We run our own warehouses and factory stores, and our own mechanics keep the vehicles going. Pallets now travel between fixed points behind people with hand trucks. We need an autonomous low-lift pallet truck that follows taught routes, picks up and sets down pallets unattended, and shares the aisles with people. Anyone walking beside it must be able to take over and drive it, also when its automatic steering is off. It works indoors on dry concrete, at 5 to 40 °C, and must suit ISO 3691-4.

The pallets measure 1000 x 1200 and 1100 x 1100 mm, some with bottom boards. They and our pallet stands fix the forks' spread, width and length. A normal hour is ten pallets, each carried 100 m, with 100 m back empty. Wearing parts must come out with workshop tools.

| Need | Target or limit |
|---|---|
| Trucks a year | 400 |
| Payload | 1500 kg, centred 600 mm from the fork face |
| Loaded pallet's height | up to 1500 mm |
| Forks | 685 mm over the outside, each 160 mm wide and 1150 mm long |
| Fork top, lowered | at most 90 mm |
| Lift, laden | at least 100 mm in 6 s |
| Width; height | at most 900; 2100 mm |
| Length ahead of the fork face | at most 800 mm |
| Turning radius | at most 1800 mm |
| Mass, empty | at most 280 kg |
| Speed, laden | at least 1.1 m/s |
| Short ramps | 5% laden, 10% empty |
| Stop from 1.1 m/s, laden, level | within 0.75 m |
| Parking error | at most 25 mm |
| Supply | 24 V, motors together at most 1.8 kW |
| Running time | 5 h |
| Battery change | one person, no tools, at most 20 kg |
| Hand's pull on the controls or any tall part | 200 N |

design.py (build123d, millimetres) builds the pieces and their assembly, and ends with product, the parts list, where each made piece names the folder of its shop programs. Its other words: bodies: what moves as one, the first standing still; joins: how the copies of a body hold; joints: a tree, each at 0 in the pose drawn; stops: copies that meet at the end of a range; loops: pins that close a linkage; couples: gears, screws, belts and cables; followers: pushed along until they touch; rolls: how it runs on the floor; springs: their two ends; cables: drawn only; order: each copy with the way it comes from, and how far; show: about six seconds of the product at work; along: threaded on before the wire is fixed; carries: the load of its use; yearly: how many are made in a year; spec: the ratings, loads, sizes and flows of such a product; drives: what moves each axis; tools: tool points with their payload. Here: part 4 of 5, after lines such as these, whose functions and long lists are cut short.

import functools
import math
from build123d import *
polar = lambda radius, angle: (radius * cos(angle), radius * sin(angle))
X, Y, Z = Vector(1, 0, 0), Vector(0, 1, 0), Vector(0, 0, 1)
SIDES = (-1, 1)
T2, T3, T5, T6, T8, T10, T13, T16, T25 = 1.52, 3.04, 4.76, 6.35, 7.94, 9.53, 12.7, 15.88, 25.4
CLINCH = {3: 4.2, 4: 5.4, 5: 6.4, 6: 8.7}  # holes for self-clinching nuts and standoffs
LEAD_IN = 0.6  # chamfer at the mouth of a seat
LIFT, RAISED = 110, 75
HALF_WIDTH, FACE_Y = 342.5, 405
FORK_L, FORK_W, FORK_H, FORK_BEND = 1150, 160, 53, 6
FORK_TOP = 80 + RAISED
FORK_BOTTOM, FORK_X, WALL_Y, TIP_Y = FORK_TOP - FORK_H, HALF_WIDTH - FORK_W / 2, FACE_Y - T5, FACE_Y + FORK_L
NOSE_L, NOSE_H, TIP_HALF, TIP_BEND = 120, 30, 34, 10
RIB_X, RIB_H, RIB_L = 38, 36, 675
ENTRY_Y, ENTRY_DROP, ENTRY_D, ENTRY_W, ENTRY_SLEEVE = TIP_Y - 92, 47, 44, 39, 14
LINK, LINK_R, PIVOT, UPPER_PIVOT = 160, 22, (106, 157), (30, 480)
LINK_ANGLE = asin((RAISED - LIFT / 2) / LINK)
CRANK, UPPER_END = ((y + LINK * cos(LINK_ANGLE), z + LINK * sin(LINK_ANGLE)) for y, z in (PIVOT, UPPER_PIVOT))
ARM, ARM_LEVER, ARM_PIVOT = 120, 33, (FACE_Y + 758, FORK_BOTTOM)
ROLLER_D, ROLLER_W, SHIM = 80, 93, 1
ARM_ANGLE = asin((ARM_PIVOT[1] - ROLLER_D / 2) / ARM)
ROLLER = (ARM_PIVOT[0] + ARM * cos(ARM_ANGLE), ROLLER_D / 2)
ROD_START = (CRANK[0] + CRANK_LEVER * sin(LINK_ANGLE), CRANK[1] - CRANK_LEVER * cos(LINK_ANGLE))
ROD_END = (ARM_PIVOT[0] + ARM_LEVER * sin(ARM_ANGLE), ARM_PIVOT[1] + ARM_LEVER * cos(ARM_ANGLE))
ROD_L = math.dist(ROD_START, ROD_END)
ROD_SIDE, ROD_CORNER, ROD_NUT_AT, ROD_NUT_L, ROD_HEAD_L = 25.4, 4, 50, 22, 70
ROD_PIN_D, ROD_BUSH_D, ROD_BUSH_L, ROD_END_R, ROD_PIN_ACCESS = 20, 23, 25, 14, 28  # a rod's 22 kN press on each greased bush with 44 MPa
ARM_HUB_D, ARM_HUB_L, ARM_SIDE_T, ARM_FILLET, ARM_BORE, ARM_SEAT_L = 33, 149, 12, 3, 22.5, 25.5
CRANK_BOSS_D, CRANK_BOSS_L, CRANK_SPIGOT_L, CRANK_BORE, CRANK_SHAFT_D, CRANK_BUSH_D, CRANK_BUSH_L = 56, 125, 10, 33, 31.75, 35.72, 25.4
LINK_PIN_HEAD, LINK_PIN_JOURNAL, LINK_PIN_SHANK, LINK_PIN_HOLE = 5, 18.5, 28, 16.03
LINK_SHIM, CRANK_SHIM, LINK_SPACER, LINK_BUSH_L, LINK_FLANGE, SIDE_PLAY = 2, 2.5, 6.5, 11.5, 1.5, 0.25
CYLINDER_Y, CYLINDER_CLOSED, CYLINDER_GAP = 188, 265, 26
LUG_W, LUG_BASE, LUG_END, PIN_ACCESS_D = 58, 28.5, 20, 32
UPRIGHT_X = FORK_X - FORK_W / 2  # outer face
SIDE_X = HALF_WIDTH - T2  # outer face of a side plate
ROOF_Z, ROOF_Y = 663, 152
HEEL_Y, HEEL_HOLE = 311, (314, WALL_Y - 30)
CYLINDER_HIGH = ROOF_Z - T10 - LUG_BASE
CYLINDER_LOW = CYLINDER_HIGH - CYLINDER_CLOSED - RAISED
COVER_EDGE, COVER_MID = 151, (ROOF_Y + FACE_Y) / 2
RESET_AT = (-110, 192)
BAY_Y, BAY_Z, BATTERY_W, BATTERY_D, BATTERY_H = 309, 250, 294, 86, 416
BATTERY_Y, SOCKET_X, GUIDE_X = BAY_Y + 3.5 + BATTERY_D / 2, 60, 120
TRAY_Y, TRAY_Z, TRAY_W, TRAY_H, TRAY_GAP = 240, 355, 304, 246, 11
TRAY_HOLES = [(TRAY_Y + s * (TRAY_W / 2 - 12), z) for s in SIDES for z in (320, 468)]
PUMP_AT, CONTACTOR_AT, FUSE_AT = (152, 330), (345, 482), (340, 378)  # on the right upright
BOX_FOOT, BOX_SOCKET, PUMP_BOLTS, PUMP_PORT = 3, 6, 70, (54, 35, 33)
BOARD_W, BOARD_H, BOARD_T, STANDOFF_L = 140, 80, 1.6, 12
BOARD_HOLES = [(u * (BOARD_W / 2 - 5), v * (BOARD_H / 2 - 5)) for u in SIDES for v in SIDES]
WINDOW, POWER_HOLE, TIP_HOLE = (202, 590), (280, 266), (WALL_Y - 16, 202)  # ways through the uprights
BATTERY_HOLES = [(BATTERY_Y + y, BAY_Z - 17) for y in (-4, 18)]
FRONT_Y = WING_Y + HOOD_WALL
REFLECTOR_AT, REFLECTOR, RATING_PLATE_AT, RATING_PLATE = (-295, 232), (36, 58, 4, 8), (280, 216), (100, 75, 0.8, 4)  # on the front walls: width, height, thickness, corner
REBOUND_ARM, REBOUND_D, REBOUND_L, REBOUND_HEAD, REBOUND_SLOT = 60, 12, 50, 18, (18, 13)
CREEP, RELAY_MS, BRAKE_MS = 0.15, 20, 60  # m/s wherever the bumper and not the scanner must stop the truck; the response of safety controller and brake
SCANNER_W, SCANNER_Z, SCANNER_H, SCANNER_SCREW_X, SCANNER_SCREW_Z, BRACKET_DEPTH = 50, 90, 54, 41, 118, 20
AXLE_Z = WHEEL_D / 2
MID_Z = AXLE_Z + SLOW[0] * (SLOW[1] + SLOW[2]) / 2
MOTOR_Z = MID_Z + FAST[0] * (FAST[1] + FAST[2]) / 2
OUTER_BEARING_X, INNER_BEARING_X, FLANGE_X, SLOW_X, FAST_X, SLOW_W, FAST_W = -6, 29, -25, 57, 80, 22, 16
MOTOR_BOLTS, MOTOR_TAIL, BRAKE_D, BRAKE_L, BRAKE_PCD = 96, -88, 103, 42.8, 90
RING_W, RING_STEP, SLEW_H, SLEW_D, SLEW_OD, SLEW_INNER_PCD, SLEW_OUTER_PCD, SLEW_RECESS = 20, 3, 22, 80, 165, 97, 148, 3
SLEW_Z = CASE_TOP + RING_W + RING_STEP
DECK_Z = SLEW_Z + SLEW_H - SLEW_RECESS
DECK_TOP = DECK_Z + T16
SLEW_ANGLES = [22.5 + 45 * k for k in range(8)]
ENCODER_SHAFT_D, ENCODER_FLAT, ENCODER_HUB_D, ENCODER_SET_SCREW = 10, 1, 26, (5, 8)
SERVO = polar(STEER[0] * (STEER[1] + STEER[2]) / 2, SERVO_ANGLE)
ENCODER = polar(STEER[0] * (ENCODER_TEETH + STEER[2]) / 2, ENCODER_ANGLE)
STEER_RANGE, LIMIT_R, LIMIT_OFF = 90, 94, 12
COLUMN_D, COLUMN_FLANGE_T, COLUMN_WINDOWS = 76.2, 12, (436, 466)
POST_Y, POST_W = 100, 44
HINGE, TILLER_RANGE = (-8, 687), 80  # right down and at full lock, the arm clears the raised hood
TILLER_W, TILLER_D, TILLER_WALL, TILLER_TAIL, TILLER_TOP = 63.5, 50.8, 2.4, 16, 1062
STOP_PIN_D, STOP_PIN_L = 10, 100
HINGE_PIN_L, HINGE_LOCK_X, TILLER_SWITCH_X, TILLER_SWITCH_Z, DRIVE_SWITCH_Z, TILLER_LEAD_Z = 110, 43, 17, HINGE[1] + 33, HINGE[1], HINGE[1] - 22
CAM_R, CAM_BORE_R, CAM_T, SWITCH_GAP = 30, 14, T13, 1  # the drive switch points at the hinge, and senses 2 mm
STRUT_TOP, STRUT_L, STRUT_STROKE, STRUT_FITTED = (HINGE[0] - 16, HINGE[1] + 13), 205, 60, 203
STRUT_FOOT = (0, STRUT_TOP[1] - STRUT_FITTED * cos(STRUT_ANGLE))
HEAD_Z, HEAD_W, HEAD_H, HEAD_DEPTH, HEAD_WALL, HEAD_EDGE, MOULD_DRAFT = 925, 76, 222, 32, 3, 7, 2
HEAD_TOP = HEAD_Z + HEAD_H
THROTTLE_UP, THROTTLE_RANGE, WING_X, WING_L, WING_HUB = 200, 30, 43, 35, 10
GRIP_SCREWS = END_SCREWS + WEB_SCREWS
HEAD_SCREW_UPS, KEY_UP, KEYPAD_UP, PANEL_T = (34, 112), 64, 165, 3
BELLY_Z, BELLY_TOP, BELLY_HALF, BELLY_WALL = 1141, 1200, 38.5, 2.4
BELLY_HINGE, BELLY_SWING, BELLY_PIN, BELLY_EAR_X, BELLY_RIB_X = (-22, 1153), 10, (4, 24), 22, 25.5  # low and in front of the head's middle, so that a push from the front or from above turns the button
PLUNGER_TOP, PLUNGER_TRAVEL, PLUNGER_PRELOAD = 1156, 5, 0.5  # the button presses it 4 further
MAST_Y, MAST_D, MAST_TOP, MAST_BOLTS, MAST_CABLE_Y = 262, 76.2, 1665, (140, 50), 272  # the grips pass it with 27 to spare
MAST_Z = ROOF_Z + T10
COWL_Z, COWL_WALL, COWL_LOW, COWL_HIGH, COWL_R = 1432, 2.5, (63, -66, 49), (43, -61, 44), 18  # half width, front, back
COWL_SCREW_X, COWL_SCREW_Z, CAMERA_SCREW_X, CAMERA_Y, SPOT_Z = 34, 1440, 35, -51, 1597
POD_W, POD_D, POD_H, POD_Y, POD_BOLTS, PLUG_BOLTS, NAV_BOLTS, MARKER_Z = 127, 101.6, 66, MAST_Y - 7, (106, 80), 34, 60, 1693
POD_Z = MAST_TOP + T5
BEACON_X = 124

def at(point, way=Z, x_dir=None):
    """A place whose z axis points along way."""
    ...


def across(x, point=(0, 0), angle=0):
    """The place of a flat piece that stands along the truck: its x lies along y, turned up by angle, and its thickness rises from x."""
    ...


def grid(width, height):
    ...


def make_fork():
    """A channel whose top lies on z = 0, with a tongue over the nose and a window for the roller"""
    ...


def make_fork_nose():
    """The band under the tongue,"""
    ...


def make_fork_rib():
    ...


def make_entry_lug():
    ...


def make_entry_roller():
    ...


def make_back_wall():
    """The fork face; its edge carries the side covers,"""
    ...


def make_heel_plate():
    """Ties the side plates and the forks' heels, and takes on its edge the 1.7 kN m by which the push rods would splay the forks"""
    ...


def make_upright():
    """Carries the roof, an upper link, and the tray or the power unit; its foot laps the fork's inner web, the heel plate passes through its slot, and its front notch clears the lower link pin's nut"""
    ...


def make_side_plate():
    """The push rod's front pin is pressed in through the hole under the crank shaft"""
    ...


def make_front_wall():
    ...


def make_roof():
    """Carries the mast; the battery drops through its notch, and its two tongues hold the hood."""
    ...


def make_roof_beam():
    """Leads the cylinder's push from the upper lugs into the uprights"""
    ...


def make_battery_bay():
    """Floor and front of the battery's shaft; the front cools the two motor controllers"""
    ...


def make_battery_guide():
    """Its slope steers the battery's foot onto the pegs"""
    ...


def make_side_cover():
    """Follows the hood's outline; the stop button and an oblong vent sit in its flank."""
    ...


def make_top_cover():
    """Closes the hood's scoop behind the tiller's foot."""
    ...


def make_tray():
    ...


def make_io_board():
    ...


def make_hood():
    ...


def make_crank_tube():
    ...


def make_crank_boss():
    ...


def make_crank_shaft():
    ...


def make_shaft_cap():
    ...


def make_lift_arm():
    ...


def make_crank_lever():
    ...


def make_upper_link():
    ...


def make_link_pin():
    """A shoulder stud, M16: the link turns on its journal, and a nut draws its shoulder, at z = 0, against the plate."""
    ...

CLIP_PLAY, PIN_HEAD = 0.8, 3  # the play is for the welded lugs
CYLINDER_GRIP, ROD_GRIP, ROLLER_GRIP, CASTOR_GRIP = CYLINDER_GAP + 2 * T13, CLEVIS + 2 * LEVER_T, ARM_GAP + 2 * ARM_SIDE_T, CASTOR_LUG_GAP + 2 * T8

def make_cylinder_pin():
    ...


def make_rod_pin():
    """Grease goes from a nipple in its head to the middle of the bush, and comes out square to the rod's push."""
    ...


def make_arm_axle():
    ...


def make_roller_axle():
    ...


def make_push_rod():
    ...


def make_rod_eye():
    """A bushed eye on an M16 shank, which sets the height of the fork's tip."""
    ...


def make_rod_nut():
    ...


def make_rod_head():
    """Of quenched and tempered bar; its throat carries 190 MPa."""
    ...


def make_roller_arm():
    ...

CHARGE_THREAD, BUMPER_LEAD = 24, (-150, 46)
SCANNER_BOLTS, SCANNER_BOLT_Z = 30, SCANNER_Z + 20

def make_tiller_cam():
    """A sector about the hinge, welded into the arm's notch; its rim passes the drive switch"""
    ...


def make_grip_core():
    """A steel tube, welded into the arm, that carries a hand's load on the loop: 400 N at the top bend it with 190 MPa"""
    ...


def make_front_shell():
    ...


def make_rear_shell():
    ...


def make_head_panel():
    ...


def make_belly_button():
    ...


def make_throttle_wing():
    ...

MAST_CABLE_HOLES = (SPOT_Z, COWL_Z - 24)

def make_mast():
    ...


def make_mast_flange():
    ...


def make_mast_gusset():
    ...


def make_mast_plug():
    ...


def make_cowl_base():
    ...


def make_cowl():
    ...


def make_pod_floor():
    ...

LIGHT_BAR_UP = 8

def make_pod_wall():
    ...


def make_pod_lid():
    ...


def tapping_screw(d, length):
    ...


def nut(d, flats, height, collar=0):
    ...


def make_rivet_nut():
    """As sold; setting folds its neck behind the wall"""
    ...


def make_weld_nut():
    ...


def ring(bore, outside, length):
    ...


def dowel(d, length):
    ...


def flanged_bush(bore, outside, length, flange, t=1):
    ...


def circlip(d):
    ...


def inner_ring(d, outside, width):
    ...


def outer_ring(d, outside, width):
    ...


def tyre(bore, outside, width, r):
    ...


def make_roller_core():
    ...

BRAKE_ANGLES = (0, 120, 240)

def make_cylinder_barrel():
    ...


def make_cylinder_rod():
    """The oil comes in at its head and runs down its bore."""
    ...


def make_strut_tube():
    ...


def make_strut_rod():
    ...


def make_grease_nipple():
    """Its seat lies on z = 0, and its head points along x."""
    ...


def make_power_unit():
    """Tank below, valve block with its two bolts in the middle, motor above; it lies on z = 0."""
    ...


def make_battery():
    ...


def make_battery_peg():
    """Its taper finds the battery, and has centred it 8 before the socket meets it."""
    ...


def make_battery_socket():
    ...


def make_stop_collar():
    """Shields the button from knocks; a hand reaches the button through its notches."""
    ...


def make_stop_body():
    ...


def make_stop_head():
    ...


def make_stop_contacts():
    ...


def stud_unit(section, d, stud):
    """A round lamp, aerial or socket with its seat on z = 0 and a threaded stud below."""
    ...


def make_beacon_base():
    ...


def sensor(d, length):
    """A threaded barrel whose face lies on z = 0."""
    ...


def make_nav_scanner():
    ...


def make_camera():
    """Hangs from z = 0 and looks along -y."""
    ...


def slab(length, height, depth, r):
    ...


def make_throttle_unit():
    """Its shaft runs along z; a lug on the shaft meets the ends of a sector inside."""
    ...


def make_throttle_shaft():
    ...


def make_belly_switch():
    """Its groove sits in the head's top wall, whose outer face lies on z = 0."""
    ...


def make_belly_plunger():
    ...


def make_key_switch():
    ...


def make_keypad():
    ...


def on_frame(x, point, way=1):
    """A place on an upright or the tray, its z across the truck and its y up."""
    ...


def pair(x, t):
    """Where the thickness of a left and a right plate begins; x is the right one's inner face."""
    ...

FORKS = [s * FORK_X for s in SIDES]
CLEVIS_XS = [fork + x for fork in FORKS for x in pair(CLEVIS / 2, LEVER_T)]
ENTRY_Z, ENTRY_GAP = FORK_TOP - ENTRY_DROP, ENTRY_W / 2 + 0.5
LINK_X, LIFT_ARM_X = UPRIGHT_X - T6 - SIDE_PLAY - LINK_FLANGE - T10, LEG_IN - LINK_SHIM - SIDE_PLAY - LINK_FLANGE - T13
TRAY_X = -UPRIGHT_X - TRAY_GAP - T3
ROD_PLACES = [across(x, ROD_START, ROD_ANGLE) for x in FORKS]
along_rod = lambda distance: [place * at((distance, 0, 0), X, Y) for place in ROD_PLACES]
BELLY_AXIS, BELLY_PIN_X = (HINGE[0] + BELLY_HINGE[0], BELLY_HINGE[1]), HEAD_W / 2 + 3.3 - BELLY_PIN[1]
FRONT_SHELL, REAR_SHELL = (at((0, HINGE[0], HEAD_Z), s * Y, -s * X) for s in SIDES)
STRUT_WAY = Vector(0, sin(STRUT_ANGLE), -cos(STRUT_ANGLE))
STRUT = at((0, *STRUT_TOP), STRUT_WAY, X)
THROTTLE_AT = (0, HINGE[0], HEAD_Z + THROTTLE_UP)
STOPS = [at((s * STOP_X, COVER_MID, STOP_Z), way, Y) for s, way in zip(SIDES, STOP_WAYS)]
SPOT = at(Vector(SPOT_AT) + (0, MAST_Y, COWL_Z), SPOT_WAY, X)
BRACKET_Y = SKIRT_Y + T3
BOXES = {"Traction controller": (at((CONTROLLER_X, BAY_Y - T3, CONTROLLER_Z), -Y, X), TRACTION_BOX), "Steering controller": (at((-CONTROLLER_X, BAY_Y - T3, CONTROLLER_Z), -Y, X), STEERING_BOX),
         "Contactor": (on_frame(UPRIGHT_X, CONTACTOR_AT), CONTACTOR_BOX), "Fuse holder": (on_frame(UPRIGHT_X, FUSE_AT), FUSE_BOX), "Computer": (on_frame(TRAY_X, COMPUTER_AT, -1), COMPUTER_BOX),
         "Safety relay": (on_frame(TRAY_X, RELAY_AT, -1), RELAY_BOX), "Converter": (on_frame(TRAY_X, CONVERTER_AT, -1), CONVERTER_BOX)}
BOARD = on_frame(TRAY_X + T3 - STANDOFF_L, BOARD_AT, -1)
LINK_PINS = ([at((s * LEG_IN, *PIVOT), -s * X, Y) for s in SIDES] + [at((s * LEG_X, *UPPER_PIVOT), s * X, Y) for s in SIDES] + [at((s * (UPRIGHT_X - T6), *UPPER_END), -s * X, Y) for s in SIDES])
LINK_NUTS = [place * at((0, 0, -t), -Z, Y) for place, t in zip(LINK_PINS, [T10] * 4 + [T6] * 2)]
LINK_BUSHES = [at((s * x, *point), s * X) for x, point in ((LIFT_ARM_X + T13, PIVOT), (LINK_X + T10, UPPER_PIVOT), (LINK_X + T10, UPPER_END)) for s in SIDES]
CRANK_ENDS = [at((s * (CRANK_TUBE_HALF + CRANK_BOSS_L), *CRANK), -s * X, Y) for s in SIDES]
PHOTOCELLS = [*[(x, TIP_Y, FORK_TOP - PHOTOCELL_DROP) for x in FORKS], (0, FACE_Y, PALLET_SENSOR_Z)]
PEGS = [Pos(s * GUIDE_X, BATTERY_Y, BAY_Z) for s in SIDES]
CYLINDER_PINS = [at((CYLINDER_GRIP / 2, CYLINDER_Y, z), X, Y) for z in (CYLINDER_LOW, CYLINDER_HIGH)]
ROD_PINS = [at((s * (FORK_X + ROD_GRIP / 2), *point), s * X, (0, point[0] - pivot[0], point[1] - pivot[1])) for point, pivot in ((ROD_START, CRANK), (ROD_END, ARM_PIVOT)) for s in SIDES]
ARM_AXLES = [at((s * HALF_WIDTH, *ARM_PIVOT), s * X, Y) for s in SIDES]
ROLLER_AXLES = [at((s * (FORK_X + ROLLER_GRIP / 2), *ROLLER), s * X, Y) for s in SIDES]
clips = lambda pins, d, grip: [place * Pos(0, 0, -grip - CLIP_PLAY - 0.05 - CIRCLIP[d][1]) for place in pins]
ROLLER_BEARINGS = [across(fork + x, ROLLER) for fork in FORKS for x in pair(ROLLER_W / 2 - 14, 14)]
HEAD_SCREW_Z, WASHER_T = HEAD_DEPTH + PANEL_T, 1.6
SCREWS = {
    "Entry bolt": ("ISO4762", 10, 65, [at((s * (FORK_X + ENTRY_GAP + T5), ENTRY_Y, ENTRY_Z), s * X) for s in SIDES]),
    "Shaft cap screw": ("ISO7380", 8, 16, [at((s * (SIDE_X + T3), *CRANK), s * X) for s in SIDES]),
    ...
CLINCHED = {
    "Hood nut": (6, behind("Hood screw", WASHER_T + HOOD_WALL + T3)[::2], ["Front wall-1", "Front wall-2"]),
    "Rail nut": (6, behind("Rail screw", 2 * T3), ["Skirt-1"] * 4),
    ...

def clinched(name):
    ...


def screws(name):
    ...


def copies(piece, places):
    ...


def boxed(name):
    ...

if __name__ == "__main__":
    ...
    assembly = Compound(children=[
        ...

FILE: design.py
        across(TILLER_SWITCH_X - CAM_T / 2, HINGE) * make_tiller_cam(),  # Tiller cam-1
        *copies(make_grip_core(), [REAR_SHELL, FRONT_SHELL]),  # Grip core
        *copies(flanged_bush(16, 18, 12, 24), [at((s * TILLER_W / 2, *HINGE), s * X) for s in SIDES]),  # Tiller bush
        STRUT * make_strut_tube(),  # Gas spring tube-1
        STRUT * Pos(0, 0, STRUT_FITTED - STRUT_L) * make_strut_rod(),  # Gas spring rod-1
        at((-32.5, *STRUT_TOP), X) * dowel(8, 65),  # Upper strut pin-1
        *copies(ring(8.2, 12, 24), [across(x, point) for point in (STRUT_TOP, STRUT_FOOT) for x in pair(5.2, 24)]),  # Strut spacer
        at((-37.5, *STRUT_FOOT), X) * dowel(8, 75),  # Lower strut pin-1
        *copies(make_rivet_nut(), [shell * Pos(0, up, TILLER_D / 2) for shell in (FRONT_SHELL, REAR_SHELL) for up in HEAD_SCREW_UPS]),  # Rivet nut
        FRONT_SHELL * make_front_shell(),  # Front shell-1
        REAR_SHELL * make_rear_shell(),  # Rear shell-1
        FRONT_SHELL * Pos(0, 0, HEAD_DEPTH) * make_head_panel(),  # Head panel-1
        FRONT_SHELL * Pos(0, KEYPAD_UP, HEAD_SCREW_Z) * make_keypad(),  # Keypad-1
        FRONT_SHELL * Pos(0, KEY_UP, HEAD_SCREW_Z) * make_key_switch(),  # Key switch-1
        FRONT_SHELL * Pos(0, KEY_UP, HEAD_DEPTH - HEAD_WALL - 3) * nut(16, 19, 3),  # Key switch nut-1
        *copies(tapping_screw(3.5, 13), [REAR_SHELL * Pos(*point, 3.5) for point in GRIP_SCREWS]),  # Grip screw
        at(THROTTLE_AT, X, Z) * make_throttle_unit(),  # Throttle unit-1
        at(THROTTLE_AT, X, Z) * make_throttle_shaft(),  # Throttle shaft-1
        *copies(make_throttle_wing(), [at(Vector(THROTTLE_AT) + s * WING_X * X, s * X, s * Z) for s in SIDES]),  # Throttle wing
        Pos(0, HINGE[0], HEAD_TOP) * make_belly_switch(),  # Belly switch-1
        Pos(0, HINGE[0], HEAD_TOP - PLUNGER_PRELOAD) * make_belly_plunger(),  # Belly plunger-1
        Pos(0, HINGE[0], BELLY_Z) * make_belly_button(),  # Belly button-1
        *copies(dowel(*BELLY_PIN), [across(x, BELLY_AXIS) for x in pair(BELLY_PIN_X, BELLY_PIN[1])]),  # Belly pin
        # Fork frame
        *copies(make_fork(), [(x, WALL_Y, FORK_TOP) for x in FORKS]),  # Fork
        *copies(make_fork_nose(), [(x, TIP_Y - NOSE_L, FORK_TOP - T5 - NOSE_H) for x in FORKS]),  # Fork nose
        *copies(make_fork_rib(), [across(fork + x, (WALL_Y + 10, FORK_TOP - T5)) for fork in FORKS for x in pair(RIB_X, T5)]),  # Fork rib
        *copies(make_entry_lug(), [across(fork + x, (ENTRY_Y, ENTRY_Z)) for fork in FORKS for x in pair(ENTRY_GAP, T5)]),  # Entry lug
        *copies(make_entry_roller(), [across(x, (ENTRY_Y, ENTRY_Z)) for x in FORKS]),  # Entry roller
        *copies(ring(10.5, ENTRY_SLEEVE, 2 * ENTRY_GAP), [across(x - ENTRY_GAP, (ENTRY_Y, ENTRY_Z)) for x in FORKS]),  # Entry sleeve
        *copies(nut(10, 16, 8.4, 3), [at((s * (FORK_X - ENTRY_GAP - T5), ENTRY_Y, ENTRY_Z), -s * X, Y) for s in SIDES]),  # Entry nut
        *copies(sensor(12, 40), [at((x, y - 0.5, z), -Y) for x, y, z in PHOTOCELLS]),  # Photocell
        *copies(nut(12, 18, 6), [at((x, y - T5, z), -Y, X) for x, y, z in PHOTOCELLS]),  # Photocell nut
        at((0, FACE_Y, 0), -Y, X) * make_back_wall(),  # Back wall-1
        Pos(0, 0, FORK_TOP) * make_heel_plate(),  # Heel plate-1
        *copies(make_upright(), [across(x) for x in pair(UPRIGHT_X - T6, T6)]),  # Upright
        *copies(make_side_plate(), [across(x) for x in pair(SIDE_X - T8, T8)]),  # Side plate
        *copies(make_front_wall(), [at((0, FRONT_Y, 0), Y, -X), at((0, FRONT_Y + T3, 0), -Y, X)]),  # Front wall
        at((REFLECTOR_AT[0], FRONT_Y, REFLECTOR_AT[1]), -Y, X) * slab(*REFLECTOR),  # Reflector-1
        at((RATING_PLATE_AT[0], FRONT_Y, RATING_PLATE_AT[1]), -Y, X) * slab(*RATING_PLATE),  # Rating plate-1
        Pos(0, 0, ROOF_Z - T10) * make_roof(),  # Roof-1
        at((0, CYLINDER_Y - LUG_W / 2, ROOF_Z - T10), -Y, X) * make_roof_beam(),  # Roof beam-1
        Pos() * make_battery_bay(),  # Battery bay-1
        *copies(make_battery_guide(), [at((0, BATTERY_Y + s * T5 / 2, BAY_Z), -s * Y, s * X) for s in SIDES]),  # Battery guide
        *copies(make_battery_peg(), PEGS),  # Battery peg
        *copies(make_side_cover(), [Location((0, COVER_MID, 0), (0, 0, turn)) for turn in (180, 0)]),  # Side cover
        Pos() * make_top_cover(),  # Top cover-1
        Pos() * make_hood(),  # Hood-1
        *copies(ring(6.4, 12, WASHER_T), [place * Pos(0, 0, -WASHER_T) for place in SCREWS["Hood screw"][3]]),  # Hood washer
        # Lift
        across(0, CRANK) * make_crank_tube(),  # Crank tube-1
        *copies(make_crank_boss(), CRANK_ENDS),  # Crank boss
        *copies(ring(CRANK_SHAFT_D + 0.06, CRANK_BUSH_D, CRANK_BUSH_L), [place * Pos(0, 0, LEAD_IN) for place in CRANK_ENDS]),  # Crank bush
        *copies(ring(32, 45, CRANK_SHIM), [across(x, CRANK) for x in pair(SIDE_X - T8 - CRANK_SHIM, CRANK_SHIM)]),  # Crank shim
        across(0, CRANK) * make_crank_shaft(),  # Crank shaft-1
        *copies(make_shaft_cap(), [across(x, CRANK) for x in pair(SIDE_X, T3)]),  # Shaft cap
        *copies(make_lift_arm(), [across(x, CRANK, LINK_ANGLE) for x in pair(LIFT_ARM_X, T13)]),  # Lift arm
        *copies(make_crank_lever(), [across(x, CRANK, LINK_ANGLE) for x in CLEVIS_XS]),  # Crank lever
        *copies(make_upper_link(), [across(x, UPPER_PIVOT, LINK_ANGLE) for x in pair(LINK_X, T10)]),  # Upper link
        *copies(make_link_pin(), LINK_PINS),  # Link pin
        *copies(flanged_bush(20, 23, LINK_BUSH_L, 30, LINK_FLANGE), LINK_BUSHES),  # Link bush
        *copies(ring(20.1, 28, LINK_SHIM), LINK_PINS[:2]),  # Link shim
        *copies(ring(20.1, 26, LINK_SPACER), [place * Pos(0, 0, LINK_PIN_JOURNAL - LINK_SPACER) for place in LINK_PINS[4:]]),  # Link spacer
        *copies(nut(16, 24, 10.5, 5.5), LINK_NUTS),  # Link nut
        Pos(0, CYLINDER_Y, CYLINDER_LOW) * make_cylinder_barrel(),  # Cylinder barrel-1
        Pos(0, CYLINDER_Y, CYLINDER_HIGH - CYLINDER_CLOSED) * make_cylinder_rod(),  # Cylinder rod-1
        *copies(make_cylinder_pin(), CYLINDER_PINS),  # Cylinder pin
        *copies(make_rod_eye(), along_rod(0)),  # Rod eye
        *copies(nut(16, 24, 8), along_rod(ROD_NUT_AT - 8)),  # Rod lock nut
        *copies(make_rod_nut(), along_rod(ROD_NUT_AT)),  # Rod nut
        *copies(make_push_rod(), along_rod(ROD_NUT_AT + ROD_NUT_L)),  # Push rod
        *copies(make_rod_head(), [place * Pos(ROD_L, 0, -T25 / 2) for place in ROD_PLACES]),  # Rod head
        *copies(ring(ROD_PIN_D, ROD_BUSH_D, ROD_BUSH_L), [across(x - ROD_BUSH_L / 2, point) for point in (ROD_END, ROD_START) for x in FORKS]),  # Rod bush
        *copies(make_rod_pin(), ROD_PINS),  # Rod pin
        *copies(circlip(ROD_PIN_D), clips(ROD_PINS, ROD_PIN_D, ROD_GRIP)),  # Rod circlip
        *copies(make_grease_nipple(), [place * Pos(0, 0, PIN_HEAD) for place in ROD_PINS]),  # Grease nipple
        *copies(make_roller_arm(), [across(x, ARM_PIVOT, -ARM_ANGLE) for x in FORKS]),  # Roller arm
        *copies(ring(20, 23, 25), [across(fork + x, ARM_PIVOT) for fork in FORKS for x in pair(ARM_HUB_L / 2 - ARM_SEAT_L, 25)]),  # Arm bush
        *copies(make_arm_axle(), ARM_AXLES),  # Arm axle
        *copies(make_roller_axle(), ROLLER_AXLES),  # Roller axle
        *copies(circlip(20), clips(CYLINDER_PINS, 20, CYLINDER_GRIP) + clips(ARM_AXLES, 20, FORK_W) + clips(ROLLER_AXLES, 20, ROLLER_GRIP)),  # Axle circlip
        *copies(make_roller_core(), [across(x, ROLLER) for x in FORKS]),  # Roller core
        *copies(tyre(58, ROLLER_D, ROLLER_W, 3), [across(x, ROLLER) for x in FORKS]),  # Roller tyre
        *copies(inner_ring(20, 47, 14), ROLLER_BEARINGS),  # Roller bearing inner
        *copies(outer_ring(20, 47, 14), ROLLER_BEARINGS),  # Roller bearing outer
        *copies(ring(20.1, 28, SHIM), [across(fork + x, ROLLER) for fork in FORKS for x in pair(ROLLER_W / 2, SHIM)]),  # Roller shim
        on_frame(UPRIGHT_X, PUMP_AT) * make_power_unit(),  # Power unit-1
        *copies(make_weld_nut(), [at((UPRIGHT_X - T6, PUMP_AT[0] + s * PUMP_BOLTS / 2, PUMP_AT[1]), -X, Y) for s in SIDES]),  # Pump nut
        # Electrics
        Pos(0, BATTERY_Y, BAY_Z) * make_battery(),  # Battery-1
        Pos(SOCKET_X, BATTERY_Y, BAY_Z) * make_battery_socket(),  # Battery socket-1
        boxed("Traction controller"),  # Traction controller-1
        boxed("Steering controller"),  # Steering controller-1
        boxed("Contactor"),  # Contactor-1
        boxed("Fuse holder"),  # Fuse holder-1
        boxed("Computer"),  # Computer-1
        boxed("Safety relay"),  # Safety relay-1
        boxed("Converter"),  # Converter-1
        *copies(flanged_bush(12.7, 16, 7.5, 19), [*[at((s * UPRIGHT_X, *point), s * X) for s, point in ((-1, TIP_HOLE), (1, TIP_HOLE), (1, BATTERY_HOLES[0]))],
                                                  *[at((0, MAST_Y - MAST_D / 2, z), -Y) for z in MAST_CABLE_HOLES], at((UPRIGHT_X, *BATTERY_HOLES[1]), X),
                                                  *[at((s * HEEL_HOLE[0], HEEL_HOLE[1], FORK_TOP + T10)) for s in SIDES]]),  # Lead bush
        at((BUMPER_LEAD[0], BRACKET_Y, BUMPER_LEAD[1]), Y) * flanged_bush(5.5, 8, 7, 11),  # Bumper lead bush-1
        Pos(0, MAST_Y, POD_Z) * flanged_bush(21, 24, 14, 27),  # Mast lead bush-1
        at((UPRIGHT_X, *POWER_HOLE), X) * flanged_bush(35, 40, 7.5, 44),  # Power lead bush-1
        *copies(flanged_bush(21, 25, 10, 28), [*[at((0, -COLUMN_D / 2, z), -Y) for z in COLUMN_WINDOWS], *[at((T5 / 2, POST_Y, z), X) for z in COLUMN_WINDOWS]]),  # Column lead bush
        across(TRAY_X) * make_tray(),  # Tray-1
        *copies(ring(6.4, 12, TRAY_GAP), [across(TRAY_X + T3, point) for point in TRAY_HOLES]),  # Tray spacer
        BOARD * make_io_board(),  # IO board-1
        *copies(ring(3, CLINCH[3], STANDOFF_L), [BOARD * Pos(*point, -STANDOFF_L) for point in BOARD_HOLES]),  # Board standoff
        *copies(make_stop_collar(), STOPS),  # Stop disc
        *copies(make_stop_body(), [place * Pos(0, 0, 1) for place in STOPS]),  # Stop button body
        *copies(make_stop_head(), [place * Pos(0, 0, 1) for place in STOPS]),  # Stop button head
        *copies(ring(22, 29, 6), [place * Pos(0, 0, -T2 - 6) for place in STOPS]),  # Stop button nut
        *copies(make_stop_contacts(), [place * Pos(0, 0, 1) for place in STOPS]),  # Stop button contacts
        Pos(*RESET_AT, ROOF_Z) * stud_unit([(9.5, 0), (9.5, 1), (8.5, 2), (6, 2), (6, 1.6), (0, 1.6)], 16, 26),  # Reset button-1
        Pos(*RESET_AT, ROOF_Z - T10 - 3) * nut(16, 19, 3),  # Reset button nut-1
        Pos(BEACON_X, MAST_Y, ROOF_Z) * make_beacon_base(),  # Beacon base-1
        Pos(BEACON_X, MAST_Y, ROOF_Z + 30) * stud_unit([(24, 0), (22, 100, 14), (0, 100)], 42, 8),  # Beacon lens-1
        Pos(-BEACON_X, MAST_Y, ROOF_Z) * stud_unit([(9, 0), (9, 14), (5, 24), (3.5, 110, 3), (0, 110)], 12, 14),  # Aerial-1
        # Mast
        Pos(0, MAST_Y, ROOF_Z) * make_mast_flange(),  # Mast flange-1
        Pos(0, MAST_Y, MAST_Z) * make_mast(),  # Mast-1
        *copies(make_mast_gusset(), [at((s * MAST_D / 2, MAST_Y + s * T5 / 2, MAST_Z), -s * Y, s * X) for s in SIDES]),  # Mast gusset
        Pos(0, MAST_Y, MAST_TOP - T8) * make_mast_plug(),  # Mast plug-1
        Pos(0, MAST_Y, COWL_Z) * make_cowl_base(),  # Cowl base-1
        Pos(0, MAST_Y + CAMERA_Y, COWL_Z) * make_camera(),  # Camera-1
        Pos(0, MAST_Y, COWL_Z) * make_cowl(),  # Cowl-1
        SPOT * stud_unit([(28, 0), (28, 7), (20, 14, 10), (0, 16)], 22, 11),  # Spot lamp-1
        SPOT * Pos(0, 0, -COWL_WALL - 5) * ring(22, 29, 5),  # Spot lamp nut-1
        Pos(0, POD_Y, MAST_TOP) * make_pod_floor(),  # Pod floor-1
        Pos(0, POD_Y, POD_Z) * make_pod_wall(),  # Pod wall-1
        Pos(0, POD_Y, POD_Z + POD_H) * make_pod_lid(),  # Pod lid-1
        *copies(stud_unit([(20, 0), (20, 22, 12), (0, 22)], 12, 10), [at((s * POD_W / 2, POD_Y, MARKER_Z), s * X) for s in SIDES]),  # Marker lamp
        at((0, POD_Y - POD_D / 2, POD_Z + LIGHT_BAR_UP), -Y, X) * slab(104, 13, 6, 4),  # Light bar-1
        Pos(0, POD_Y, POD_Z + POD_H + T5) * make_nav_scanner(),  # Navigation scanner-1
        # Screws
        *screws("Entry bolt"),  # Entry bolt
        *screws("Shaft cap screw"),  # Shaft cap screw
        *screws("Cover screw"),  # Cover screw
        *screws("Hood screw"),  # Hood screw
        *screws("Tray screw"),  # Tray screw
        *screws("Unit screw"),  # Unit screw
        *screws("Power screw"),  # Power screw
        *screws("Controller screw"),  # Controller screw
        *screws("Socket screw"),  # Socket screw
        *screws("Board screw"),  # Board screw
        *screws("Pump screw"),  # Pump screw
        *screws("Guard screw"),  # Guard screw
        *screws("Skirt screw"),  # Skirt screw
        *screws("Rail screw"),  # Rail screw
        *screws("Bracket screw"),  # Bracket screw
        *screws("Scanner screw"),  # Scanner screw
        *screws("Castor screw"),  # Castor screw
        *screws("Wheel screw"),  # Wheel screw
        *screws("Motor screw"),  # Motor screw
        *screws("Brake screw"),  # Brake screw
        *screws("Lid screw"),  # Lid screw
        *screws("Ring screw"),  # Ring screw
        *screws("Limit dog"),  # Limit dog
        *screws("Steering stop"),  # Steering stop
        *screws("Deck screw"),  # Deck screw
        *screws("Column screw"),  # Column screw
        *screws("Servo plate screw"),  # Servo plate screw
        *screws("Servo screw"),  # Servo screw
        *screws("Encoder screw"),  # Encoder screw
        *screws("Foot screw"),  # Foot screw
        *screws("Head screw"),  # Head screw
        *screws("Mast screw"),  # Mast screw
        *screws("Camera screw"),  # Camera screw
        *screws("Cowl screw"),  # Cowl screw
        *screws("Pod screw"),  # Pod screw
        *screws("Pod lid screw"),  # Pod lid screw
        *screws("Navigation screw"),  # Navigation screw
        *clinched("Hood nut"),  # Hood nut
        *clinched("Rail nut"),  # Rail nut
        *clinched("Bracket nut"),  # Bracket nut
        *clinched("Peg nut"),  # Peg nut
        *clinched("Socket nut"),  # Socket nut
        *clinched("Controller nut"),  # Controller nut
        *clinched("Unit nut"),  # Unit nut
    ])


# The product
def nos(name, *numbers):
    return [f"{name}-{k}" for k in numbers]


def one(*names):
    return [f"{name}-1" for name in names]


def upto(count, *names):
    return [f"{name}-{k + 1}" for name in names for k in range(count)]


def set_of(*names):
    """All the screws of these names."""
    return [copy for name in names for copy in upto(len(SCREWS[name][3]), name)]


def made(material, finish, *names):
    return {name: {"folder": name.lower().replace(" ", "_"), "material": material, "finish": finish} for name in names}


def bought(what, grams, finish="steel", material="steel", **more):
    return {"bought": what, "grams": grams, "finish": finish, "material": material, **more}


def thread(male, d, pitch, start, way, length):
    return {"male": male, "d": d, "pitch": pitch, "from": list(start), "to": list(Vector(start) + way * length)}


def stud(d, pitch, length):
    return [thread(True, d, pitch, (0, 0, 0), -Z, length)]


def hinge(name, on, moves, point, axis=X, **more):
    return {"name": name, "type": "hinge", "on": on, "moves": moves, "at": list(point), "axis": list(axis), **more}


def slide(name, on, moves, point, axis, span, **more):
    return {"name": name, "type": "slide", "on": on, "moves": moves, "at": list(point), "axis": list(axis), "range": span, **more}


def loop(first, second, point):
    return {"between": [first, second], "at": list(point), "axis": list(X)}


def put(names, way=Z, travel=60, **more):
    return {"put": [names] if isinstance(names, str) else names, "from": list(way), "travel": travel, **more}


def put_by(names, *moves):
    return {"put": [names] if isinstance(names, str) else names, "path": [list(move) for move in moves]}


def group(name, first, *steps):
    return {"group": name, "steps": [{"put": [first] if isinstance(first, str) else first}, *steps]}


def drive_in(name, *numbers, aside=0):
    """Screws go in along their own axes; where room is short, they are first brought in from the side."""
    _, _, length, places = SCREWS[name]
    if aside:
        return [put_by(f"{name}-{k}", (length + 2) * places[k - 1].z_axis.direction, s * aside * X) for k, s in zip(numbers, (-1, -1, 1, 1))]
    ways = {}
    for k in numbers or range(1, len(places) + 1):
        ways.setdefault(tuple(round(c, 3) + 0 for c in places[k - 1].z_axis.direction), []).append(f"{name}-{k}")
    return [put(names, way, length + 5) for way, names in ways.items()]


def clinch_in(name, *numbers):
    places = CLINCHED[name][1]
    return [put(f"{name}-{k}", places[k - 1].z_axis.direction, 10) for k in numbers or range(1, len(places) + 1)]


def both_sides(name, travel, inward=False, first=1):
    """A left and a right copy, each from its own side."""
    return [put(f"{name}-{first + k}", (-s if inward else s) * X, travel) for k, s in enumerate(SIDES)]


RED, BLACK, BLUE, ZINC = "#c8281e plastic", "#1b1c1e paint", "#2448ff plastic", "zinc steel"
DARK, YELLOW, TREAD = "#1b1c1e plastic", "#f2c200 plastic", "#b9852f plastic"
S355, S235, C45, GEAR_STEEL = "structural steel S355", "mild steel S235", "steel C45", "case-hardening steel 16MnCr5"
SLEW, MOTOR = "sealed crossed roller bearing 80 x 165 x 22, bolted rings", "brushless motor 24 V 750 W 3000 rpm with magnetic encoder"
BRAKE_UNIT, SERVO_UNIT = f"spring-applied brake 8 N m, 24 V 25 W, bites in {BRAKE_MS} ms, bore 14, 103 x 42.8", "servo motor 24 V 200 W 3000 rpm with encoder and planetary gearbox 35:1, shaft 16, 1500 N radial"
ENCODER_UNIT, CYLINDER_UNIT = "multi-turn absolute encoder, CAN, shaft 10 with flat", "single-acting hydraulic cylinder 40/25 x 110, 160 bar, eyes 20, with breather"
STRUT_UNIT, CASTOR_UNIT = "gas spring 8/18, stroke 60, 205 long, 600 N, eyes 8", "heavy-duty swivel castor 75 x 40, polyurethane on iron, plate 100 x 85, 100 high, 300 kg"
DRIVE_WHEEL, LOAD_ROLLER = "drive wheel 210 x 70, polyurethane on iron, 5 holes on 62", "load roller 80 x 93, polyurethane on steel, for two 6204"
STOP_UNIT, THROTTLE_UNIT = "emergency stop button for a 22 mm hole, 40 mm mushroom, twist release, 2 NC", "tiller throttle, Hall sensor and CAN node with 8 switch inputs, self-centring, shaft 8 with square ends"
BELLY_UNIT, BEACON_UNIT = "plunger switch 16 mm, sprung, 6 N, trips at 2.5 of 5 mm travel, 1 NC", "blue LED beacon with buzzer 24 V 3 W, M12 stud"
KEY_UNIT, RESET_UNIT = "key switch M16 x 1, two poles, locked / manual / automatic", "flush push button M16 x 1 for panels to 12 mm, momentary, 1 NO"
CHARGE_UNIT, SPOT_UNIT, BIG_BEARING = "charging socket 29.2 V 15 A, M24, with cap and a contact that the plug opens, 1 NC", "blue LED spot lamp 24 V 6 W, M22", "sealed ball bearing 6206-2RS, 30 x 62 x 16"
HANDS = list(enumerate(("left", "right"), 1))  # number of the copy, side
two_of = lambda name, k: nos(name, 2 * k - 1, 2 * k)

pieces = {
    **made(S355, BLACK, "Carrier leg", "Carrier deck", "Cross beam", "Cylinder lug", "Outrigger", "Fork", "Fork nose", "Fork rib", "Entry lug", "Back wall", "Upright", "Side plate", "Roof", "Roof beam",
           "Crank tube", "Crank boss", "Lift arm", "Crank lever", "Upper link", "Rod nut", "Push rod", "Column flange", "Column", "Heel plate", "Castor plate", "Castor hub", "Castor lug", "Grip core"),
    **made(S235, BLACK, "Drive guard", "Skirt", "Skirt top", "Bumper rail", "Scanner bracket", "Front wall", "Battery bay", "Side cover", "Top cover", "Shaft cap", "Tiller arm", "Mast flange", "Mast",
           "Mast gusset", "Mast plug", "Cowl base", "Pod floor", "Pod wall", "Pod lid", "Battery guide", "Cable post", "Tiller cam"),
    **made(S235, ZINC, "Servo plate", "Spring guide"),
    **made(C45, "blackened steel", "Link pin", "Cylinder pin", "Rod pin", "Arm axle", "Roller axle", "Hinge pin", "Castor pin", "Encoder gear"),
    **made("alloy steel 42CrMo4", "blackened steel", "Rod eye"),
    **made("hardened shaft steel", "steel", "Crank shaft"),
    **made("alloy steel 42CrMo4", "steel", "Wheel shaft", "Ring gear"),
    **made(GEAR_STEEL, "steel", "Output gear", "Pinion shaft", "Mid gear", "Motor pinion", "Steering pinion"),
    **made("cast iron", "#4b4f54 paint", "Gear case", "Gear lid"),
    **made("alloy steel 42CrMo4", BLACK, "Roller arm", "Rod head"),
    **made("spring steel", "steel", "Castor spring"),
    **made("aluminium 6061-T6", BLACK, "Tiller foot"),
    **made("aluminium 5052-H32", "aluminium", "Tray"),
    **made("acetal (POM)", "white plastic", "Entry roller"),
    **made("ABS", RED, "Hood", "Belly button", "Throttle wing"),
    **made("ABS", DARK, "Cowl"),
    **made("ABS", "#62656b plastic", "Head panel"),
    **made("PA6-GF30", DARK, "Front shell", "Rear shell"),
    **made("rubber EPDM", "black rubber", "Bumper"),
    **made("rubber NBR", "black rubber", "Gasket"),
    **made("FR4", "green plastic", "IO board"),
    **{name: {"bought": f"{kind} M{d}x{length}", **({"finish": ZINC} if name in ("Hood screw", "Rail screw", "Bracket screw") else {})} for name, (kind, d, length, _) in SCREWS.items()},
    **{name: {"bought": f"CLINCH M{d}"} for name, (d, *_) in CLINCHED.items()},
    **{name: {"bought": what} for name, what in {
        "Ring dowel": "ISO2338 8x24", "Lid dowel": "ISO2338 6x18", "Servo dowel": "ISO2338 6x18", "Column dowel": "ISO2338 5x40", "Upper strut pin": "ISO2338 8x65", "Lower strut pin": "ISO2338 8x75",
        "Pinion set screw": "ISO4026 M6x10", "Encoder set screw": "ISO4026 M{}x{}".format(*ENCODER_SET_SCREW), "Tiller stop": f"ISO2338 {STOP_PIN_D}x{STOP_PIN_L}",
        "Grip screw": "TAPPING 3.5x13", "Entry nut": "ISO7040 M10", "Rod lock nut": "ISO4035 M16", "Hood washer": "ISO7089 M6",
        "Switch nut": "ISO4035 M8x1", "Photocell nut": "ISO4035 M12x1", "Board standoff": f"STANDOFF M3x{STANDOFF_L}",
        "Mid bearing inner": "BEARING 6202", "Mid bearing outer": "BEARING 6202", "Roller bearing inner": "BEARING 6204", "Roller bearing outer": "BEARING 6204"}.items()},
    "Wheel bearing inner": bought(BIG_BEARING, 70),
    "Wheel bearing outer": bought(BIG_BEARING, 130),

    "Steering bearing outer": bought(SLEW, 1480, threads=[thread(False, 6, 1, (*polar(SLEW_OUTER_PCD / 2, a), 0), Z, SLEW_H) for a in SLEW_ANGLES]),
    "Steering bearing inner": bought(SLEW, 1130),
    "Shaft seal": bought("radial shaft seal 40 x 62 x 7, NBR", 20, "black rubber", "rubber NBR"),
    "Output key": bought("parallel key DIN6885 A 8 x 7 x 28", 12),
    "Mid key": bought("parallel key DIN6885 A 6 x 6 x 14", 4),
    "Motor key": bought("parallel key DIN6885 A 5 x 5 x 14", 3),
    "Servo key": bought("parallel key DIN6885 A 5 x 5 x 28", 5.3),
    "Output circlip": bought("shaft circlip DIN 471 30 x 1.5, groove 28.6 x 1.6", 3.2, "blackened steel", "spring steel", flexible=True),
    "Axle circlip": bought("shaft circlip DIN 471 20 x 1.2, groove 19 x 1.3", 1.3, "blackened steel", "spring steel", flexible=True),
    "Rod circlip": bought("shaft circlip DIN 471 20 x 1.2, groove 19 x 1.3", 1.3, "blackened steel", "spring steel", flexible=True),
    "Castor circlip": bought("shaft circlip DIN 471 16 x 1, groove 15.2 x 1.1", 0.7, "blackened steel", "spring steel", flexible=True),
    "Grease nipple": bought("grease nipple DIN 71412 C, M6 x 1, 90 degrees", 7, ZINC, threads=stud(6, 1, 5.5)),
    "Belly pin": bought("grooved pin ISO 8741 {} x {}".format(*BELLY_PIN), 2.3, "blackened steel"),
    "Lock pin": bought("slotted spring pin ISO 8752 4 x 40", 2.5, "blackened steel", "spring steel"),
    "Shoulder screw": bought(f"shoulder screw {REBOUND_D} x {REBOUND_L} with thread M10 x 9, 12.9", 66, "blackened steel", threads=stud(10, 1.5, 9)),
    "Battery peg": bought("tapered locating pin 12 x 42 with stud M6 x 8", 30, ZINC, threads=stud(6, 1, 8)),
    "Link nut": bought("nylon-insert lock nut DIN 985 M16, 24 x 16", 34, ZINC, threads=[thread(False, 16, 2, (0, 0, 0), Z, 16)]),
    "Pump nut": bought("hexagon weld nut DIN 929 M8", 5.3, BLACK, threads=[thread(False, 8, 1.25, (0, 0, -0.9), Z, 7.4)]),
    "Rivet nut": bought("blind rivet nut M5, reduced head, sheet 0.5-3, steel", 1.64, ZINC, threads=[thread(False, 5, 0.8, (0, 0, -6.4), -Z, 5.5)]),
    "Entry sleeve": bought("steel spacer 10.5 x 14 x 40", 21, ZINC),
    "Link bush": bought("flanged composite bush 20 x 23 x 11.5, flange 30", 11, "bronze"),
    "Link shim": bought("shim ring DIN 988 20 x 28 x 2", 4.7),
    "Link spacer": bought("steel spacer 20 x 26 x 6.5", 11, ZINC),
    "Crank shim": bought("supporting ring DIN 988 32 x 45 x 2.5", 15),
    "Arm bush": bought("wrapped composite bush 20 x 23 x 25", 19, "bronze"),
    "Rod bush": bought(f"wrapped steel bush {ROD_PIN_D} x {ROD_BUSH_D} x {ROD_BUSH_L}, acetal lining with grease pockets, 70 MPa in motion", 17, "bronze"),
    "Crank bush": bought("wrapped composite bush 1 1/4 x 1 13/32 x 1 inch", 40, "bronze"),
    "Tiller bush": bought("flanged composite bush 16 x 18 x 12, flange 24", 6, "bronze"),
    "Castor bush": bought("flanged composite bush 16 x 18 x 12, flange 24", 6, "bronze"),
    "Roller shim": bought("shim ring DIN 988 20 x 28 x 1", 2.4),
    "Tray spacer": bought(f"aluminium spacer 6.4 x 12 x {TRAY_GAP}", 2.4, "aluminium", "aluminium"),
    "Strut spacer": bought("nylon spacer 8.2 x 12 x 24", 1.6, DARK, "PA6"),
    **{name: bought(f"ribbed nylon cable bush for a {d} mm hole", d / 12, DARK, "PA6") for name, d in (("Lead bush", 16), ("Bumper lead bush", 8), ("Mast lead bush", 24), ("Column lead bush", 25), ("Power lead bush", 40))},
    "Wheel centre": bought(DRIVE_WHEEL, 3700, "#4b4f54 paint", "cast iron"),
    "Drive tyre": bought(DRIVE_WHEEL, 850, TREAD, "polyurethane"),
    "Roller core": bought(LOAD_ROLLER, 840),
    "Roller tyre": bought(LOAD_ROLLER, 260, TREAD, "polyurethane"),
    "Castor top": bought(CASTOR_UNIT, 400, ZINC),
    "Castor fork": bought(CASTOR_UNIT, 440, ZINC),
    "Castor wheel": bought(CASTOR_UNIT, 520, TREAD, "polyurethane"),
    "Traction motor": bought(MOTOR, 4300, BLACK, threads=[thread(False, 5, 0.8, (*polar(BRAKE_PCD / 2, a), MOTOR_TAIL), Z, 15) for a in BRAKE_ANGLES]),
    "Traction rotor": bought(MOTOR, 1700),
    "Brake body": bought(BRAKE_UNIT, 1356, ZINC),
    "Brake disc": bought(BRAKE_UNIT, 144),
    "Steering servo": bought(SERVO_UNIT, 1900, BLACK),
    "Servo shaft": bought(SERVO_UNIT, 300),
    "Steering encoder": bought(ENCODER_UNIT, 160, "aluminium", "aluminium"),
    "Encoder shaft": bought(ENCODER_UNIT, 55),
    "Cylinder barrel": bought(CYLINDER_UNIT, 1700, BLACK),
    "Cylinder rod": bought(CYLINDER_UNIT, 1300, "chrome"),
    "Power unit": bought("hydraulic power unit 24 V 800 W, 1.7 l/min, 160 bar, with tank, motor relay, check, relief, flow-control and solenoid lowering valves", 6500, BLACK),
    "Gas spring tube": bought(STRUT_UNIT, 110, BLACK),
    "Gas spring rod": bought(STRUT_UNIT, 53, "chrome"),
    "Battery": bought("lithium iron phosphate battery 24 V 60 Ah, plug-in box with on / off button, protection board with CAN, and thermistor", 14500, "#2a2c30 paint"),
    "Battery socket": bought("blind-mate battery socket 175 A, 2 poles and 4 signal pins", 90, DARK, "PA6"),
    "Fuse holder": bought("fuse holder with minus bar, a main fuse of 150 A and branch fuses of 80, 80, 30, 20, 7.5 and 5 A", 380, DARK, "PA6"),
    "Contactor": bought("main contactor 24 V 200 A with mirror contact and precharge resistor", 520, DARK, "PA6"),
    "Traction controller": bought("brushless motor controller 24 V 90 A, CAN, brake output with its own supply input, encoder output, safe torque off", 750, DARK, "aluminium"),
    "Steering controller": bought("servo controller 24 V 30 A, CAN, safe torque off", 380, DARK, "aluminium"),
    "Computer": bought("fanless navigation computer 12 V 25 W, Wi-Fi, CAN, Ethernet", 750, "aluminium", "aluminium"),
    "Safety relay": bought(f"configurable safety controller 24 V, answers in {RELAY_MS} ms, CAN, inputs for OSSD, safety edge, NC contacts, mode, speed (limit {CREEP} m/s near obstacles) and reset, "
                           "4 safe outputs of 2 A, 4 field outputs", 420, YELLOW, "PA6"),
    "Converter": bought("DC/DC converter 24 V to 12 V 60 W", 140, "aluminium", "aluminium"),
    "Proximity switch": bought("inductive proximity switch M8 x 1, 24 V, range 2 mm", 18, threads=[thread(True, 8, 1, (0, 0, 0), Z, 40)]),
    "Photocell": bought("diffuse photocell M12 x 1, 24 V", 25, threads=[thread(True, 12, 1, (0, 0, 0), Z, 40)]),
    "Safety scanner": bought("safety laser scanner 24 V 4 W, 180 degrees, answers in 100 ms, protective field to 3 m, switched field sets with warning fields", 160, DARK, "PC", threads=[thread(False, 4, 0.7, (s * SCANNER_BOLTS / 2, 0, SCANNER_BOLT_Z - SCANNER_Z), -Y, 9) for s in SIDES]),
    "Navigation scanner": bought("navigation laser scanner 12 V 10 W, 360 degrees", 950, DARK, "aluminium", threads=[thread(False, 5, 0.8, (*point, 0), Z, 10) for point in grid(NAV_BOLTS, NAV_BOLTS)]),
    "Camera": bought("depth camera 12 V 5 W", 380, DARK, "aluminium", threads=[thread(False, 4, 0.7, (s * CAMERA_SCREW_X, 0, 0), -Z, 10) for s in SIDES]),
    "Bumper switch": bought("ribbon switch for safety edges, four wires", 90, YELLOW, "TPE"),
    "Charging socket": bought(CHARGE_UNIT, 45, "white plastic", "PA6", threads=stud(CHARGE_THREAD, 1.5, 22)),
    "Charging socket nut": bought(CHARGE_UNIT, 4, DARK, "PA6", threads=[thread(False, CHARGE_THREAD, 1.5, (0, 0, 0), Z, 5)]),
    "Stop disc": bought("protective collar 60 mm for a 22 mm stop button", 17, YELLOW, "ABS"),
    "Stop button body": bought(STOP_UNIT, 14, DARK, "PA6", threads=stud(22, 1.5, 13)),
    "Stop button head": bought(STOP_UNIT, 18, RED, "PA6"),
    "Stop button nut": bought(STOP_UNIT, 3, DARK, "PA6", threads=[thread(False, 22, 1.5, (0, 0, 0), Z, 6)]),
    "Stop button contacts": bought(STOP_UNIT, 25, DARK, "PA6"),
    "Throttle unit": bought(THROTTLE_UNIT, 70, DARK, "PA6"),
    "Throttle shaft": bought(THROTTLE_UNIT, 70),
    "Belly switch": bought(BELLY_UNIT, 10, DARK, "PA6"),
    "Belly plunger": bought(BELLY_UNIT, 5, DARK, "PA6"),
    "Key switch": bought(KEY_UNIT, 30, "chrome", threads=stud(16, 1, 30)),
    "Key switch nut": bought(KEY_UNIT, 3, "brass", "brass", threads=[thread(False, 16, 1, (0, 0, 0), Z, 3)]),
    "Reset button": bought(RESET_UNIT, 14, "chrome", threads=stud(16, 1, 26)),
    "Reset button nut": bought(RESET_UNIT, 3, "brass", "brass", threads=[thread(False, 16, 1, (0, 0, 0), Z, 3)]),
    "Keypad": bought("self-adhesive membrane keypad, 4 keys: raise, lower, horn, creep", 6, "#4a4d53 plastic", "PET"),
    "Beacon base": bought(BEACON_UNIT, 70, DARK, "PC", threads=[*stud(12, 1, 14), thread(False, 42, 1.5, (0, 0, 30), -Z, 8)]),
    "Beacon lens": bought(BEACON_UNIT, 60, BLUE, "PC", threads=stud(42, 1.5, 8)),
    "Aerial": bought("Wi-Fi aerial 2.4 and 5 GHz, M12 stud", 30, DARK, "TPU", threads=stud(12, 1, 14)),
    "Spot lamp": bought(SPOT_UNIT, 60, BLUE, "PC", threads=stud(22, 1.5, 11)),
    "Spot lamp nut": bought(SPOT_UNIT, 3, DARK, "PA6", threads=[thread(False, 22, 1.5, (0, 0, 0), Z, 5)]),
    "Marker lamp": bought("blue LED marker lamp 24 V 1 W, M12 stud", 25, BLUE, "PC", threads=stud(12, 1, 10)),
    "Light bar": bought("self-adhesive LED light bar 24 V 2 W, blue", 12, BLUE, "PC"),
    "Reflector": bought("self-adhesive amber reflector {} x {}".format(*REFLECTOR), 9, "#e0a850 plastic", "acrylic"),
    "Rating plate": bought("self-adhesive aluminium rating plate {} x {}, blank".format(*RATING_PLATE), 16, "aluminium", "aluminium"),
}

bodies = {
    "carrier": one("Carrier deck"),
    "drive unit": [*one("Steering bearing inner", "Ring gear", "Ring dowel", "Column flange", "Column", "Gear case", "Gasket", "Gear lid", "Shaft seal", "Traction motor", "Brake body", "Tiller foot",
                        "Hinge pin", "Lock pin", "Tiller stop", "Lower strut pin", "Column dowel"), *upto(2, "Column lead bush", "Lid dowel", "Wheel bearing outer", "Mid bearing outer"),
                   *nos("Proximity switch", 4, 6), *nos("Switch nut", 4, 6), *nos("Strut spacer", 3, 4),
                   *set_of("Motor screw", "Brake screw", "Lid screw", "Ring screw", "Limit dog", "Column screw", "Foot screw")],
    "wheel": [*one("Wheel shaft", "Output gear", "Output key", "Output circlip", "Wheel centre", "Drive tyre"), *upto(2, "Wheel bearing inner"), *set_of("Wheel screw")],
    "mid shaft": [*one("Pinion shaft", "Mid gear", "Mid key"), *upto(2, "Mid bearing inner")],
    "rotor": [*one("Traction rotor", "Motor pinion", "Brake disc"), *upto(2, "Motor key")],
    "servo shaft": one("Servo shaft", "Servo key", "Steering pinion", "Pinion set screw"),
    "encoder shaft": one("Encoder shaft", "Encoder gear", "Encoder set screw"),
    "tiller": [*one("Tiller arm", "Tiller cam", "Upper strut pin", "Front shell", "Rear shell", "Head panel", "Keypad", "Key switch", "Key switch nut", "Throttle unit", "Belly switch"), *upto(2, "Tiller bush", "Strut spacer", "Grip core"),
               *upto(4, "Grip screw", "Rivet nut"), *set_of("Head screw")],
    "throttle": ["Throttle shaft-1", *upto(2, "Throttle wing")],
    "belly button": ["Belly button-1", *upto(2, "Belly pin")],
    "plunger": one("Belly plunger"),
    "strut tube": one("Gas spring tube"),
    "strut rod": one("Gas spring rod"),
    "barrel": one("Cylinder barrel"),
    "ram": one("Cylinder rod"),
    "crank": ["Crank tube-1", *upto(2, "Crank boss", "Crank bush", "Lift arm", "Link bush", "Rod pin", "Rod circlip", "Grease nipple"), *upto(4, "Crank lever")],
    "frame": [*one("Back wall", "Roof", "Roof beam", "Power lead bush", "Battery bay", "Top cover", "Hood", "Crank shaft", "Power unit", "Battery", "Battery socket", *BOXES, "Tray", "IO board", "Beacon base", "Beacon lens", "Aerial", "Mast flange", "Mast",
                   "Mast plug", "Cowl base", "Camera", "Cowl", "Spot lamp", "Spot lamp nut", "Pod floor", "Pod wall", "Pod lid", "Light bar", "Navigation scanner", "Mast lead bush", "Heel plate", "Reset button", "Reset button nut",
                   "Reflector", "Rating plate"),
              *upto(8, "Lead bush"), *upto(3, "Photocell", "Photocell nut"), *upto(2, "Battery guide", "Battery peg", "Crank shim", "Link spacer"),
              *upto(2, "Fork", "Fork nose", "Entry nut", "Entry sleeve", "Pump nut", "Hood nut", "Peg nut", "Socket nut", "Upright", "Side plate", "Front wall", "Side cover", "Shaft cap", "Arm axle", "Stop disc", "Stop button body", "Stop button head",
                    "Stop button nut", "Stop button contacts", "Mast gusset", "Marker lamp"),
              *upto(6, "Unit nut"), *upto(4, "Controller nut", "Fork rib", "Entry lug", "Hood washer", "Tray spacer", "Board standoff"), *nos("Cylinder lug", 3, 4), *nos("Link pin", 5, 6), *nos("Link nut", 5, 6), *nos("Axle circlip", 2, 3, 4),
              "Cylinder pin-2", *nos("Proximity switch", 3, 5), *nos("Switch nut", 3, 5),
              *set_of("Entry bolt", "Shaft cap screw", "Cover screw", "Hood screw", "Tray screw", "Unit screw", "Power screw", "Controller screw", "Socket screw", "Board screw", "Pump screw",
                      "Mast screw", "Camera screw", "Cowl screw", "Pod screw", "Pod lid screw", "Navigation screw")],
}
joints = [
    hinge("steering", "carrier", "drive unit", (0, 0, SLEW_Z + SLEW_H / 2), Z, range=[-STEER_RANGE, STEER_RANGE]),  # two switches end the range; the dogs meet the stop screw 4 degrees beyond
    hinge("traction", "drive unit", "wheel", (0, 0, AXLE_Z)),
    hinge("mid shaft", "drive unit", "mid shaft", (FAST_X, 0, MID_Z)),
    hinge("rotor", "drive unit", "rotor", (0, 0, MOTOR_Z)),
    hinge("servo", "carrier", "servo shaft", (*SERVO, DECK_Z), Z),
    hinge("encoder", "carrier", "encoder shaft", (*ENCODER, DECK_TOP), Z),
    hinge("tiller", "drive unit", "tiller", (0, *HINGE), range=[0, TILLER_RANGE], holds_by="hand"),  # let go, the gas spring stands it against its stop
    hinge("strut eye", "tiller", "strut tube", (0, *STRUT_TOP)),
    slide("strut", "strut tube", "strut rod", (0, *STRUT_TOP), STRUT_WAY, [STRUT_L - STRUT_STROKE - STRUT_FITTED, STRUT_L - STRUT_FITTED]),
    hinge("throttle", "tiller", "throttle", THROTTLE_AT, range=[-THROTTLE_RANGE, THROTTLE_RANGE], holds_by="hand"),
    hinge("belly button", "tiller", "belly button", (0, *BELLY_AXIS), range=[-BELLY_SWING, 0], holds_by="hand"),  # let go, the switch's spring lifts it against its heels
    slide("plunger", "tiller", "plunger", (0, HINGE[0], HEAD_TOP), Z, PLUNGER_RANGE := [PLUNGER_PRELOAD - PLUNGER_TRAVEL, PLUNGER_PRELOAD]),
    hinge("cylinder foot", "carrier", "barrel", (0, CYLINDER_Y, CYLINDER_LOW)),
    slide("lift", "barrel", "ram", (0, CYLINDER_Y, CYLINDER_HIGH), Z, [-RAISED, LIFT - RAISED]),
    hinge("lift arms", "carrier", "crank", (0, *PIVOT)),
    hinge("crank shaft", "crank", "frame", (0, *CRANK)),
]
loops = [loop("ram", "frame", (0, CYLINDER_Y, CYLINDER_HIGH)), loop("strut rod", "drive unit", (0, *STRUT_FOOT))]
stops = [{"joint": "tiller", "at": 0, "between": one("Tiller arm", "Tiller stop")}, {"joint": "tiller", "at": TILLER_RANGE, "between": one("Tiller arm", "Tiller foot")},
         *[{"joint": "lift", "at": end, "between": one("Cylinder rod", "Cylinder barrel")} for end in (-RAISED, LIFT - RAISED)],
         *[{"joint": "throttle", "at": s * THROTTLE_RANGE, "between": one("Throttle shaft", "Throttle unit")} for s in SIDES],
         *[{"joint": "belly button", "at": end, "between": one("Belly button", shell)} for end, shell in ((-BELLY_SWING, "Rear shell"), (0, "Front shell"))],
         *[{"joint": "plunger", "at": end, "between": one("Belly plunger", "Belly switch")} for end in PLUNGER_RANGE]]
springs, rolling = [], [["traction", "Drive tyre-1"]]
joins = [
    *[[a, b, "weld"] for a, b in (("Skirt top-1", "Skirt-1"), ("Column-1", "Column flange-1"), ("Mast-1", "Mast flange-1"), ("Mast plug-1", "Mast-1"), ("Cowl base-1", "Mast-1"), ("Pod wall-1", "Pod floor-1"),
                                  ("Roof-1", "Back wall-1"), ("Battery bay-1", "Back wall-1"), ("Battery bay-1", "Roof-1"), ("Roof beam-1", "Roof-1"), ("Heel plate-1", "Back wall-1"),
                                  ("Cable post-1", "Carrier deck-1"), ("Tiller cam-1", "Tiller arm-1"))],
    *[[a, b, "glue"] for a, b in (("Bumper-1", "Bumper rail-1"), ("Bumper switch-1", "Bumper-1"), ("Keypad-1", "Head panel-1"), ("Light bar-1", "Pod wall-1"),
                                  ("Reflector-1", "Front wall-1"), ("Rating plate-1", "Front wall-2"))],
    *[[a, b, "press"] for a, b in (("Shaft seal-1", "Gear case-1"), ("Ring dowel-1", "Gear case-1"), ("Mid gear-1", "Pinion shaft-1"), ("Motor pinion-1", "Traction rotor-1"), ("Lock pin-1", "Tiller foot-1"),
                                   ("Upper strut pin-1", "Tiller arm-1"), ("Lower strut pin-1", "Column-1"),
                                   ("Tiller stop-1", "Tiller foot-1"), ("Power lead bush-1", "Upright-2"), ("Bumper lead bush-1", "Skirt-1"), ("Mast lead bush-1", "Pod floor-1"), ("Column dowel-1", "Ring gear-1"),
                                   *zip(upto(8, "Lead bush"), [*nos("Upright", 1, 2, 2), *nos("Mast", 1, 1), "Upright-2", *nos("Heel plate", 1, 1)]))],
    *[[f"{name}-{k}", sheet, "press"] for name, (*_, sheets) in CLINCHED.items() for k, sheet in enumerate(sheets, 1)],  # clinched: the sheet flows into an undercut
    *[[standoff, "Tray-1", "press"] for standoff in upto(4, "Board standoff")],  # clinched likewise
    *[[rivet_nut, "Tiller arm-1", "crimp"] for rivet_nut in upto(4, "Rivet nut")],
    *[[clip, pin, "snap"] for clip, pin in zip([*upto(6, "Axle circlip"), *upto(4, "Rod circlip"), *upto(2, "Castor circlip"), "Output circlip-1"],
                                               [*upto(2, "Cylinder pin", "Arm axle", "Roller axle"), *upto(4, "Rod pin"), *upto(2, "Castor pin"), "Wheel shaft-1"])],
    ["Battery-1", "Battery bay-1", "rests"],
]
